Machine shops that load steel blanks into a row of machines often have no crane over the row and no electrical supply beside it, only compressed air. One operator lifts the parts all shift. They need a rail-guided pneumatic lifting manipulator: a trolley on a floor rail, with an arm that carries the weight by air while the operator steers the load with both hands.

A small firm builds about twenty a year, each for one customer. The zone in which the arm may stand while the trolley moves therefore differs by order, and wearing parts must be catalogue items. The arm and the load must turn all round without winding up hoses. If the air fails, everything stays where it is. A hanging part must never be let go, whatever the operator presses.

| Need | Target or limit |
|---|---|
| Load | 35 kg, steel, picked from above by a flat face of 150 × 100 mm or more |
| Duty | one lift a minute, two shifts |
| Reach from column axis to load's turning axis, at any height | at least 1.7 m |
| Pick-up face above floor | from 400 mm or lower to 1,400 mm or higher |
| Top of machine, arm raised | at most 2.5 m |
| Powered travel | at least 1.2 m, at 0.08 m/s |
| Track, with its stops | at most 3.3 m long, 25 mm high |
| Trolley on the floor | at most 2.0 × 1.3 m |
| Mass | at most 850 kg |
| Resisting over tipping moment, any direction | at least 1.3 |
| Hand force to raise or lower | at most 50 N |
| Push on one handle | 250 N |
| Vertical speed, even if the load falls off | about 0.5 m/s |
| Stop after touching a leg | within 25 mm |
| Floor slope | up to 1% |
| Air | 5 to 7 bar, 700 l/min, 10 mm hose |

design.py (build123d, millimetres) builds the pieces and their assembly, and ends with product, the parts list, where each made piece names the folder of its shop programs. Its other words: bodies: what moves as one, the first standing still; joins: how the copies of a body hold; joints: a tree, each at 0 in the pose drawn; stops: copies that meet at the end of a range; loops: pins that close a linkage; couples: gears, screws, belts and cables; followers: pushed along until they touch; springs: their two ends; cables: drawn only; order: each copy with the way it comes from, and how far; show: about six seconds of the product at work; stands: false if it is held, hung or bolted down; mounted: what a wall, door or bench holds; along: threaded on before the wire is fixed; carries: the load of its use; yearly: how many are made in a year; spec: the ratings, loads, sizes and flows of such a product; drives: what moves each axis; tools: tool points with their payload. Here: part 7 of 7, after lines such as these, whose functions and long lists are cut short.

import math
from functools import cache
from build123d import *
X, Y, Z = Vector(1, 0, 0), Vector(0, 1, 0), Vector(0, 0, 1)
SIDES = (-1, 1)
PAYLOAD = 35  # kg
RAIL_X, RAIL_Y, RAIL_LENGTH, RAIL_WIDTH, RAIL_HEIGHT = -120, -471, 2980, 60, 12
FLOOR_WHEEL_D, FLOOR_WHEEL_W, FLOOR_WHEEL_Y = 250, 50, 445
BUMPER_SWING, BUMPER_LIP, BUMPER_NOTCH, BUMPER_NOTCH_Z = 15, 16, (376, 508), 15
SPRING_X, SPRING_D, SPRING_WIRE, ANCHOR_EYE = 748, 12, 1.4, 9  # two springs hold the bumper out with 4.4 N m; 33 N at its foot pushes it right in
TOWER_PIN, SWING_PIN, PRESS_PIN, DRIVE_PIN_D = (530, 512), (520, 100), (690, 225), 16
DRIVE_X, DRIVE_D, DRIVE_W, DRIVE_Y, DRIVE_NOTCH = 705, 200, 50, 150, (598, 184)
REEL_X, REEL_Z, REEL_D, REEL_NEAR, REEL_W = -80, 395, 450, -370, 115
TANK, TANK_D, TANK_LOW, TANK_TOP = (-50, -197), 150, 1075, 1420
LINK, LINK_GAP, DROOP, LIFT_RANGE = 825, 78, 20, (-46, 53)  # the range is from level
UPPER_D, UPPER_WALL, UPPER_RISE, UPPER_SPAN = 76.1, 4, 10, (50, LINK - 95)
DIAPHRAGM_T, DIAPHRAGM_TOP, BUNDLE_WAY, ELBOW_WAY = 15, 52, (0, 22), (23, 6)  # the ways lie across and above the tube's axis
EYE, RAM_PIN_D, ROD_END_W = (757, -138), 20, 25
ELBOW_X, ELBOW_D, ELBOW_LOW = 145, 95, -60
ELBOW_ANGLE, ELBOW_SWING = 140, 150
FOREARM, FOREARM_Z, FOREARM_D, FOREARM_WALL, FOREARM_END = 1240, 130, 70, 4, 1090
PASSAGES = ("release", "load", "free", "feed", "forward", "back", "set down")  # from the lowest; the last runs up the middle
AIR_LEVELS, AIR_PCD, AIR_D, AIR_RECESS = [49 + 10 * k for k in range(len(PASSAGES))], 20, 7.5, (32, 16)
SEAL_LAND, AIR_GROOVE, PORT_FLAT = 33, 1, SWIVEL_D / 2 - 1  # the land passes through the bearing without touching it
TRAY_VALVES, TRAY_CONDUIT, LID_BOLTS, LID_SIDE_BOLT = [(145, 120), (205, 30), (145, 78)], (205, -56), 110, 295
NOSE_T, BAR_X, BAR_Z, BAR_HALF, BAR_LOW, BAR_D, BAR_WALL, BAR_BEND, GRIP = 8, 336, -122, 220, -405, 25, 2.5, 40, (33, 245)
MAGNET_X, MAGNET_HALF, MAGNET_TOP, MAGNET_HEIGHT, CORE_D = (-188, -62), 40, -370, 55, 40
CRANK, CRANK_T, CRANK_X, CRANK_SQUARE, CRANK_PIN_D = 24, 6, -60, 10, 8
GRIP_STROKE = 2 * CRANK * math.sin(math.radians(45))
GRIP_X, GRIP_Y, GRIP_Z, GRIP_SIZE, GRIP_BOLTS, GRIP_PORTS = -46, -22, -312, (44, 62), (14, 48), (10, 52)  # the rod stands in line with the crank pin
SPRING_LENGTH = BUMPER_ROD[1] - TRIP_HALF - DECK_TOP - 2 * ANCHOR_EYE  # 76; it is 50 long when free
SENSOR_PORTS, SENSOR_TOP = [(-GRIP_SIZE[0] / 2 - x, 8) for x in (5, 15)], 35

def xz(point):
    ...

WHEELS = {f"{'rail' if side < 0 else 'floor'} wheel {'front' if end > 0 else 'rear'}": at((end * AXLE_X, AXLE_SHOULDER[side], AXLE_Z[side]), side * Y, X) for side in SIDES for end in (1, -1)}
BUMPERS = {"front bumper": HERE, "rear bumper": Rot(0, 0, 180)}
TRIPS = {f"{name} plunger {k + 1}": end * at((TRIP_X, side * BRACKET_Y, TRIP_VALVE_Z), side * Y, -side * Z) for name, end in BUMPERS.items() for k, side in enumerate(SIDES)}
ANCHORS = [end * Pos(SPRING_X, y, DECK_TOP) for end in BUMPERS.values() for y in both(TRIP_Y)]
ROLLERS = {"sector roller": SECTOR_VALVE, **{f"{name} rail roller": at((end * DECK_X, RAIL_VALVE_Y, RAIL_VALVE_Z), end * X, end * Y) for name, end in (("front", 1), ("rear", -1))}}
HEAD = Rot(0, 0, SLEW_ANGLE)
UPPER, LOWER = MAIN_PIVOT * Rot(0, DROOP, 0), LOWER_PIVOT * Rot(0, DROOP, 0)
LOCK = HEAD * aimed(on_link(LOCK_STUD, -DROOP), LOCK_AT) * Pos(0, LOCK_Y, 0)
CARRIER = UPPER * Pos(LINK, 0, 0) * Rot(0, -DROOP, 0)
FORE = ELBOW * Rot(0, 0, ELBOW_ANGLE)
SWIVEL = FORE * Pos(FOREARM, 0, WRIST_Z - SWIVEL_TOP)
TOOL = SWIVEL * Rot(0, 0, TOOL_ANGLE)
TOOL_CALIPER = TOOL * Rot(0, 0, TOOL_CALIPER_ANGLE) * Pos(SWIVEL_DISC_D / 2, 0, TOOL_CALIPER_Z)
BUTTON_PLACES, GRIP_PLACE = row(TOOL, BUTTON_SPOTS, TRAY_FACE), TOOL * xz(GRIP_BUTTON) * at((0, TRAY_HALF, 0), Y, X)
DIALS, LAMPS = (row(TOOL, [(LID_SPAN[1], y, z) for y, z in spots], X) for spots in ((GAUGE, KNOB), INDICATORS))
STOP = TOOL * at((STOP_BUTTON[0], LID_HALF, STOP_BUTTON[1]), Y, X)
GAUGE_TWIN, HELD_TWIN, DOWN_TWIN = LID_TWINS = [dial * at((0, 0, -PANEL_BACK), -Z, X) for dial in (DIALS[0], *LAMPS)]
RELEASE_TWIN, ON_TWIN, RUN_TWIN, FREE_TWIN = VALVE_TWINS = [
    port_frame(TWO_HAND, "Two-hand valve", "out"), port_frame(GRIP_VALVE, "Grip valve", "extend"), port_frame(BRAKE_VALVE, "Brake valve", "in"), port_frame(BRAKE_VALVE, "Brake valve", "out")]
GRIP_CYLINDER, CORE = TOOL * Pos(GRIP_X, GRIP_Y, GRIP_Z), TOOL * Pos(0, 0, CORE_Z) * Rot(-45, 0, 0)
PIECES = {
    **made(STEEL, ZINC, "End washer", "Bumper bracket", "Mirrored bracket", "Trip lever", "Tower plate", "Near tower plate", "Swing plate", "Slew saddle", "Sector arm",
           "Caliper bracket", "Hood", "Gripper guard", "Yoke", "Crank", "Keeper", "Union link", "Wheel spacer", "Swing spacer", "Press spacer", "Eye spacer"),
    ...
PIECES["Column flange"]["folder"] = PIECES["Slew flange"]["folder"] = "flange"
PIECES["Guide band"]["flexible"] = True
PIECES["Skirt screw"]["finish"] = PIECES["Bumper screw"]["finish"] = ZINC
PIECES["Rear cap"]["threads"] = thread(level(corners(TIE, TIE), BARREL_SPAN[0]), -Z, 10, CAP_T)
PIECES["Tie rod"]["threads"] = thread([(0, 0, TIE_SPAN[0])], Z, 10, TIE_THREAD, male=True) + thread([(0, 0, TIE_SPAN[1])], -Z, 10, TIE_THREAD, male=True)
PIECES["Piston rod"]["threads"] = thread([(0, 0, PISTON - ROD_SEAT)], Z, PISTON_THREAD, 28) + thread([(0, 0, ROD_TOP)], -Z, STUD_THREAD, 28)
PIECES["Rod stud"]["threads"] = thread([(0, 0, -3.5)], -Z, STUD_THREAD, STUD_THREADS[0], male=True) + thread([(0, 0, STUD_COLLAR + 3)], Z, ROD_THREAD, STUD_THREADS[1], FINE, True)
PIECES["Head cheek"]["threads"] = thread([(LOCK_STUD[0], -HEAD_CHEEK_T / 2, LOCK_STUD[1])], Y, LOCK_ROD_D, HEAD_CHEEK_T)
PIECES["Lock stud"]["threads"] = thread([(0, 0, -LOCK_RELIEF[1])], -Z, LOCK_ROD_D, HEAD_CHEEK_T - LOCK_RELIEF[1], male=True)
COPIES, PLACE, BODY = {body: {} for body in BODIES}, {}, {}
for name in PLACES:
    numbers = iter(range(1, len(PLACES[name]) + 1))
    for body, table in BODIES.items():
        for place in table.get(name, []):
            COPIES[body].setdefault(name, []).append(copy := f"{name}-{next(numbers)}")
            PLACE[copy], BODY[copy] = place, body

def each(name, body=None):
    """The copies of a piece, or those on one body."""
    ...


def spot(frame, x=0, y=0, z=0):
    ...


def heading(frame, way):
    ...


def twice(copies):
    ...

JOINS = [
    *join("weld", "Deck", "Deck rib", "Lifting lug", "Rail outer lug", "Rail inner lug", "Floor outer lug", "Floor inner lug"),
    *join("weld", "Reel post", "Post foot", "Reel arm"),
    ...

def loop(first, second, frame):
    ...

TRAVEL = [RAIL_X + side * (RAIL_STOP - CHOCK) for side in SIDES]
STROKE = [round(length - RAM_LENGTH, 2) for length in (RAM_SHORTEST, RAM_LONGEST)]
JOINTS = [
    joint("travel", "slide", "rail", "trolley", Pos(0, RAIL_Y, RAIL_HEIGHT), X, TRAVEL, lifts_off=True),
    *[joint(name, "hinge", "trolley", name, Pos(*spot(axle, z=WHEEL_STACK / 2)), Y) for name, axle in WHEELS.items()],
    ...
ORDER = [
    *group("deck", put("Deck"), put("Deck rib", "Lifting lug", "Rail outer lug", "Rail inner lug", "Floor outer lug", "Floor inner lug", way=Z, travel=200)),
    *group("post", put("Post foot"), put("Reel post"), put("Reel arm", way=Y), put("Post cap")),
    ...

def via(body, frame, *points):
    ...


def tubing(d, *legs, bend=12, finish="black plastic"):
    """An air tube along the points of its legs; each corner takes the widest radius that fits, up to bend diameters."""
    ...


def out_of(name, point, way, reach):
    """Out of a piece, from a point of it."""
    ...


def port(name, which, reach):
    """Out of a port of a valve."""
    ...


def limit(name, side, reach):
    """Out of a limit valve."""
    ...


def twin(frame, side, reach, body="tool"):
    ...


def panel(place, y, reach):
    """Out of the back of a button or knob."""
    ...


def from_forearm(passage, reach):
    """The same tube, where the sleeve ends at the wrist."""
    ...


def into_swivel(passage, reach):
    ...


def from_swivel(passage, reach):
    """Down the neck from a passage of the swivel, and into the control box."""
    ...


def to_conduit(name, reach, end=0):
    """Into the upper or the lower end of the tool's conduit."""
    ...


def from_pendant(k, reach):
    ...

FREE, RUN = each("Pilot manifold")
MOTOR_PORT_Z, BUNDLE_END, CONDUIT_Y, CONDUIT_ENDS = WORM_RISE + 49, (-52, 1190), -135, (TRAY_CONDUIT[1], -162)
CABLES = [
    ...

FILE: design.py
    tubing(13, via("head", HEAD, (BUNDLE_END[0], 0, BUNDLE_END[1]), (BUNDLE_END[0], 0, 1408)), via("upper link", UPPER, *[(x, 0, UPPER_RISE + BUNDLE_WAY[1]) for x in (28, LINK - 40)]),
           via("carrier", CARRIER, (45, 18, 34), (110, 40, 45), (85, 46, -140), (152, -30, -160), (ELBOW_X, 0, -76)), via("forearm", FORE, (0, 0, FOREARM_Z), (FOREARM_END - 30, 0, FOREARM_Z)), bend=3.2),
    *[tubing(4, from_forearm(name, 52), into_swivel(name, 16)) for name in PASSAGES if name != "feed"],
    tubing(4, from_forearm("feed", 55), via("forearm", FORE, (FOREARM - 90, 42, 166), (FOREARM + 72, 42, 166)), out_of("Tool regulator", (32, 0, 22), X, 23)[::-1]),
    # In the tool's control box
    tubing(4, from_swivel("feed", 35), via("tool", TOOL, (125, 55, -15)), port("Tool manifold", "in", 35)[::-1], bend=3.4),
    tubing(4, port("Tool manifold", "stop", 55), via("tool", TOOL, (200, 85, 15)), panel(STOP, -4, 30)[::-1]),
    tubing(4, panel(STOP, 4, 50), via("tool", TOOL, (200, 65, 10)), port(RUN, "in", 45)[::-1]),
    tubing(4, port(RUN, 2, 25), via("tool", TOOL, (215, 60, -25)), panel(GRIP_PLACE, -4, 45)[::-1]),
    tubing(4, panel(GRIP_PLACE, 4, 150), to_conduit("on", 65)),
    tubing(4, port(RUN, 1, 50), via("tool", TOOL, (170, -40, 0)), panel(BUTTON_PLACES[0], -4, 30)[::-1]),
    tubing(4, port(RUN, 4, 28), panel(BUTTON_PLACES[1], 4, 45)[::-1]),
    tubing(4, panel(BUTTON_PLACES[0], 4, 40), port("Two-hand valve", "left", 25)[::-1]),
    tubing(4, panel(BUTTON_PLACES[1], -4, 35), port("Two-hand valve", "right", 20)[::-1]),
    tubing(4, from_swivel("release", 35), via("tool", TOOL, (140, 15, -5)), twin(RELEASE_TWIN, 1, 25)[::-1], bend=3.4),
    tubing(4, twin(RELEASE_TWIN, -1, 25), to_conduit("off", 40)),
    tubing(4, to_conduit("held", 60)[::-1], via("tool", TOOL, (225, -55, 15)), twin(HELD_TWIN, -1, 40)[::-1]),
    tubing(4, twin(HELD_TWIN, 1, 22), panel(DIALS[1], 4, 38)[::-1]),
    tubing(4, panel(DIALS[1], -4, 40), twin(GAUGE_TWIN, -1, 24)[::-1]),
    tubing(4, twin(GAUGE_TWIN, 1, 70), from_swivel("load", 50)[::-1], bend=3.4),
    tubing(4, from_swivel("set down", 50), twin(DOWN_TWIN, 1, 70)[::-1], bend=3.4),
    tubing(4, twin(DOWN_TWIN, -1, 70), to_conduit("set down", 70)),
    *[tubing(4, from_swivel(name, 60), to_conduit(name, 60), bend=3.4) for name in ("free", "forward", "back")],
    tubing(4, port("Tool manifold", "grip", 42), to_conduit("feed", 70)),
    tubing(4, port(RUN, 3, 34), to_conduit("run", 70)),
    # Down the conduit, and under the beam
    tubing(17, via("tool", TOOL, *[(TRAY_CONDUIT[0], y, z) for y, z in zip((CONDUIT_Y, -212, -212, CONDUIT_Y), twice(CONDUIT_ENDS))]), bend=3.1),
    tubing(4, port("Grip valve", "in", 25), to_conduit("feed", 25, 1)),
    tubing(4, port("Delay valve", "in", 25), to_conduit("off", 30, 1)),
    tubing(4, port("Delay valve", "pilot", 25), to_conduit("set down", 30, 1)),
    tubing(4, port("Delay valve", "out", 18), port("Grip valve", "off", 18)[::-1]),
    tubing(4, port("Grip valve", "on", 22), via("tool", TOOL, (190, -90, -230)), to_conduit("on", 60, 1)),
    tubing(4, twin(RUN_TWIN, 1, 22), to_conduit("run", 25, 1)),
    tubing(4, twin(RUN_TWIN, -1, 25), via("tool", TOOL, (280, -70, -230)), from_pendant(0, 45)[::-1]),
    tubing(4, from_pendant(1, 20), via("tool", TOOL, (295, -95, -205)), to_conduit("forward", 20, 1)),
    tubing(4, from_pendant(2, 20), via("tool", TOOL, (290, -85, -213)), to_conduit("back", 35, 1)),
    tubing(4, twin(FREE_TWIN, -1, 18), via("tool", TOOL, (260, 65, -225), (210, -50, -220)), to_conduit("free", 45, 1)),
    tubing(4, twin(FREE_TWIN, 1, 20), via("tool", TOOL, (150, 50, -130), (-80, 45, -108), (-80, -95, -100)), via("tool", TOOL_CALIPER, (49, 0, -100), (49, 0, -20), (35, 0, -20))),
    tubing(4, port("Grip valve", "retract", 25), via("tool", TOOL, (125, 24, -180), (85, 25, -163), (-104, 25, -163), (-104, 10, -235), (-104, -30, -265)),
           out_of("Grip cylinder", (-GRIP_SIZE[0] / 2 - 9, -9, GRIP_PORTS[0]), -X, 26)[::-1]),
    tubing(4, twin(ON_TWIN, -1, 20), via("tool", TOOL, (110, 29, -176), (85, 29, -163), (-100, 29, -163), (-100, 10, -228)),
           out_of("Grip cylinder", (-GRIP_SIZE[0] / 2 - 9, -9, GRIP_PORTS[1]), -X, 20)[::-1]),
    tubing(4, twin(ON_TWIN, 1, 24), via("tool", TOOL, (108, 33, -184), (85, 33, -163), (-108, 33, -163), (-100, 15, -232)),
           out_of("Grip sensor", (*SENSOR_PORTS[1], SENSOR_TOP), Z, 25)[::-1]),
    tubing(4, out_of("Grip sensor", (*SENSOR_PORTS[0], SENSOR_TOP), Z, 45), limit("Feeler valve", -1, 80)[::-1], bend=4),
    tubing(4, limit("Feeler valve", 1, 60), via("tool", TOOL, (-112, 37, -163), (85, 37, -163), (128, 37, -171), (138, -50, -171)),
           to_conduit("held", 35, 1)),
]


def travelled(distance):
    turns = {"traction": DRIVE_D, "floor wheel front": FLOOR_WHEEL_D, "floor wheel rear": FLOOR_WHEEL_D, "reel": 48 - REEL_D}
    return {"travel": distance, **{name: round(math.degrees(2 * distance / d)) for name, d in turns.items()}}


product = {
    "name": "Rail-guided pneumatic lifting manipulator",
    "yearly": 20,
    "pieces": PIECES,
    "bodies": {body: [copy for copies in table.values() for copy in copies] for body, table in COPIES.items()},
    "joins": JOINS,
    "joints": JOINTS,
    "loops": [
        loop("lower link", "carrier", LOWER * Pos(LINK, 0, 0)), loop("piston", "upper link", UPPER * xz(EYE)), loop("lock rod", "upper link", LOCK), loop("press rod", "swing arm", xz(PRESS_PIN)),
        {"between": ["grip rod", "core"], "type": "slot", "at": spot(CORE, GRIP_X, -CRANK), "axis": heading(TOOL, X), "along": heading(TOOL, Y)},
    ],
    "couples": [{"follows": name, "drive": "travel", "between": [wheel, "Rail-1"], "friction": True} for name, wheel in zip(WHEELS, each("Rail wheel"))],
    "followers": [{"joint": name, "between": [plunger, lever], "toward": -1} for name, plunger, lever in zip(TRIPS, each("Plunger"), each("Trip lever"))]
    + [{"joint": name, "between": [roller, cam], "toward": -1} for name, roller, cam in zip(ROLLERS, each("Roller"), ("Cam ring-1", "Rail-1", "Rail-1"))]
    + [{"joint": "bottom plunger", "between": ["Bottom plunger-1", "Striker-1"], "toward": -1}],
    "springs": [{"copy": spring, "from": ["trolley", spot(foot, z=ANCHOR_EYE)], "to": [name, spot(foot, z=ANCHOR_EYE + SPRING_LENGTH)]}
                for spring, foot, name in zip(each("Bumper spring"), ANCHORS, twice(BUMPERS))],
    "stops": [{"joint": "elbow", "at": side * ELBOW_SWING - ELBOW_ANGLE, "between": ["Sleeve-1", buffer]} for side, buffer in zip(SIDES, each("Elbow buffer"))]
    + [{"joint": "travel", "at": end, "between": [buffer, stop]} for end, buffer, stop in zip(TRAVEL[::-1], each("End buffer"), each("Rail stop"))]
    + [{"joint": name, "at": BUMPER_SWING, "between": [bumper, stop]} for name, bumper, stop in zip(BUMPERS, each("Bumper"), each("Bumper stop")[::2])]
    + [{"joint": "stroke", "at": end, "between": [cushion, cap]} for end, cushion, cap in zip(STROKE, each("Cushion"), ("Rear cap-1", "Front cap-1"))],
    # At 6 bar, and 7 bar for the peak: the lift cylinder has a bore of 110 and the grip cylinder 25. The press cylinder, of bore 40, gets 2.5 bar.
    # The lift's brake is the rod lock, with the blocking valve. The travel's is the motor's spring brake, through tyres that the press check keeps down with 520 N.
    # The travel motor gives 0.25 N m at 3800 rpm; through 500:1 at 40% that is 50 N m and 0.08 m/s, to which the exhaust throttle is set.
    "drives": [
        {"joint": "stroke", "by": ["Barrel-1", "Piston-1"], "rated": 5700, "peak": 6650, "speed": 130, "brake": True},
        {"joint": "traction", "by": ["Gearmotor-1", "Drive shaft-1"], "rated": 40, "peak": 60, "speed": 46, "brake": True},
        {"joint": "press", "by": ["Press cylinder-1", "Press rod-1"], "rated": 310, "peak": 310, "speed": 50},
        {"joint": "grip", "by": ["Grip cylinder-1", "Grip rod-1"], "rated": 290, "peak": 340, "speed": 120},
    ],
    "tools": [{"on": "Magnet-1", "at": spot(TOOL, sum(MAGNET_X) / 2, 0, MAGNET_TOP - MAGNET_HEIGHT), "payload_kg": PAYLOAD}],
    "carries": [{"on": ["Magnet-1"], "newtons": 9.81 * PAYLOAD}],
    "cables": CABLES,
    "order": ORDER,
    "show": [
        {"move": {"elbow": -70, "swivel": 40, "stroke": -70}, "seconds": 1.2},
        {"move": {"grip": GRIP_STROKE}, "seconds": 0.4},
        {"move": {"stroke": 190, **travelled(-160)}, "seconds": 2},
        {"move": {"stroke": 90, "slew": 100, **travelled(-300)}, "seconds": 1.8},
        {"move": {"stroke": -35, "swivel": -60}, "seconds": 1},
        {"move": {"grip": 0}, "seconds": 0.4},
    ],
    "stands": False,
    "mounted": each("Rail"),
    "spec": {
        "grams": 700000,
        "size": [RAIL_LENGTH, None, TANK_TOP + 16],
        "loads": [{"in": "Barrel-1", "bar": 7}, {"on": "Handlebar-1", "newtons": 250, "way": heading(TOOL, -X), "at": spot(TOOL, BAR_X, -BAR_HALF, BAR_LOW + GRIP[1] / 2)}],
        "flows": [{"of": "air", "bar": 6, "in": spot(SWIVEL, 12 - PORT_FLAT, 0, AIR_LEVELS[0]), "out": spot(TOOL, AIR_PCD / 2, 0, AIR_RECESS[1] + 12), "bore": 1.5}],
    },
}
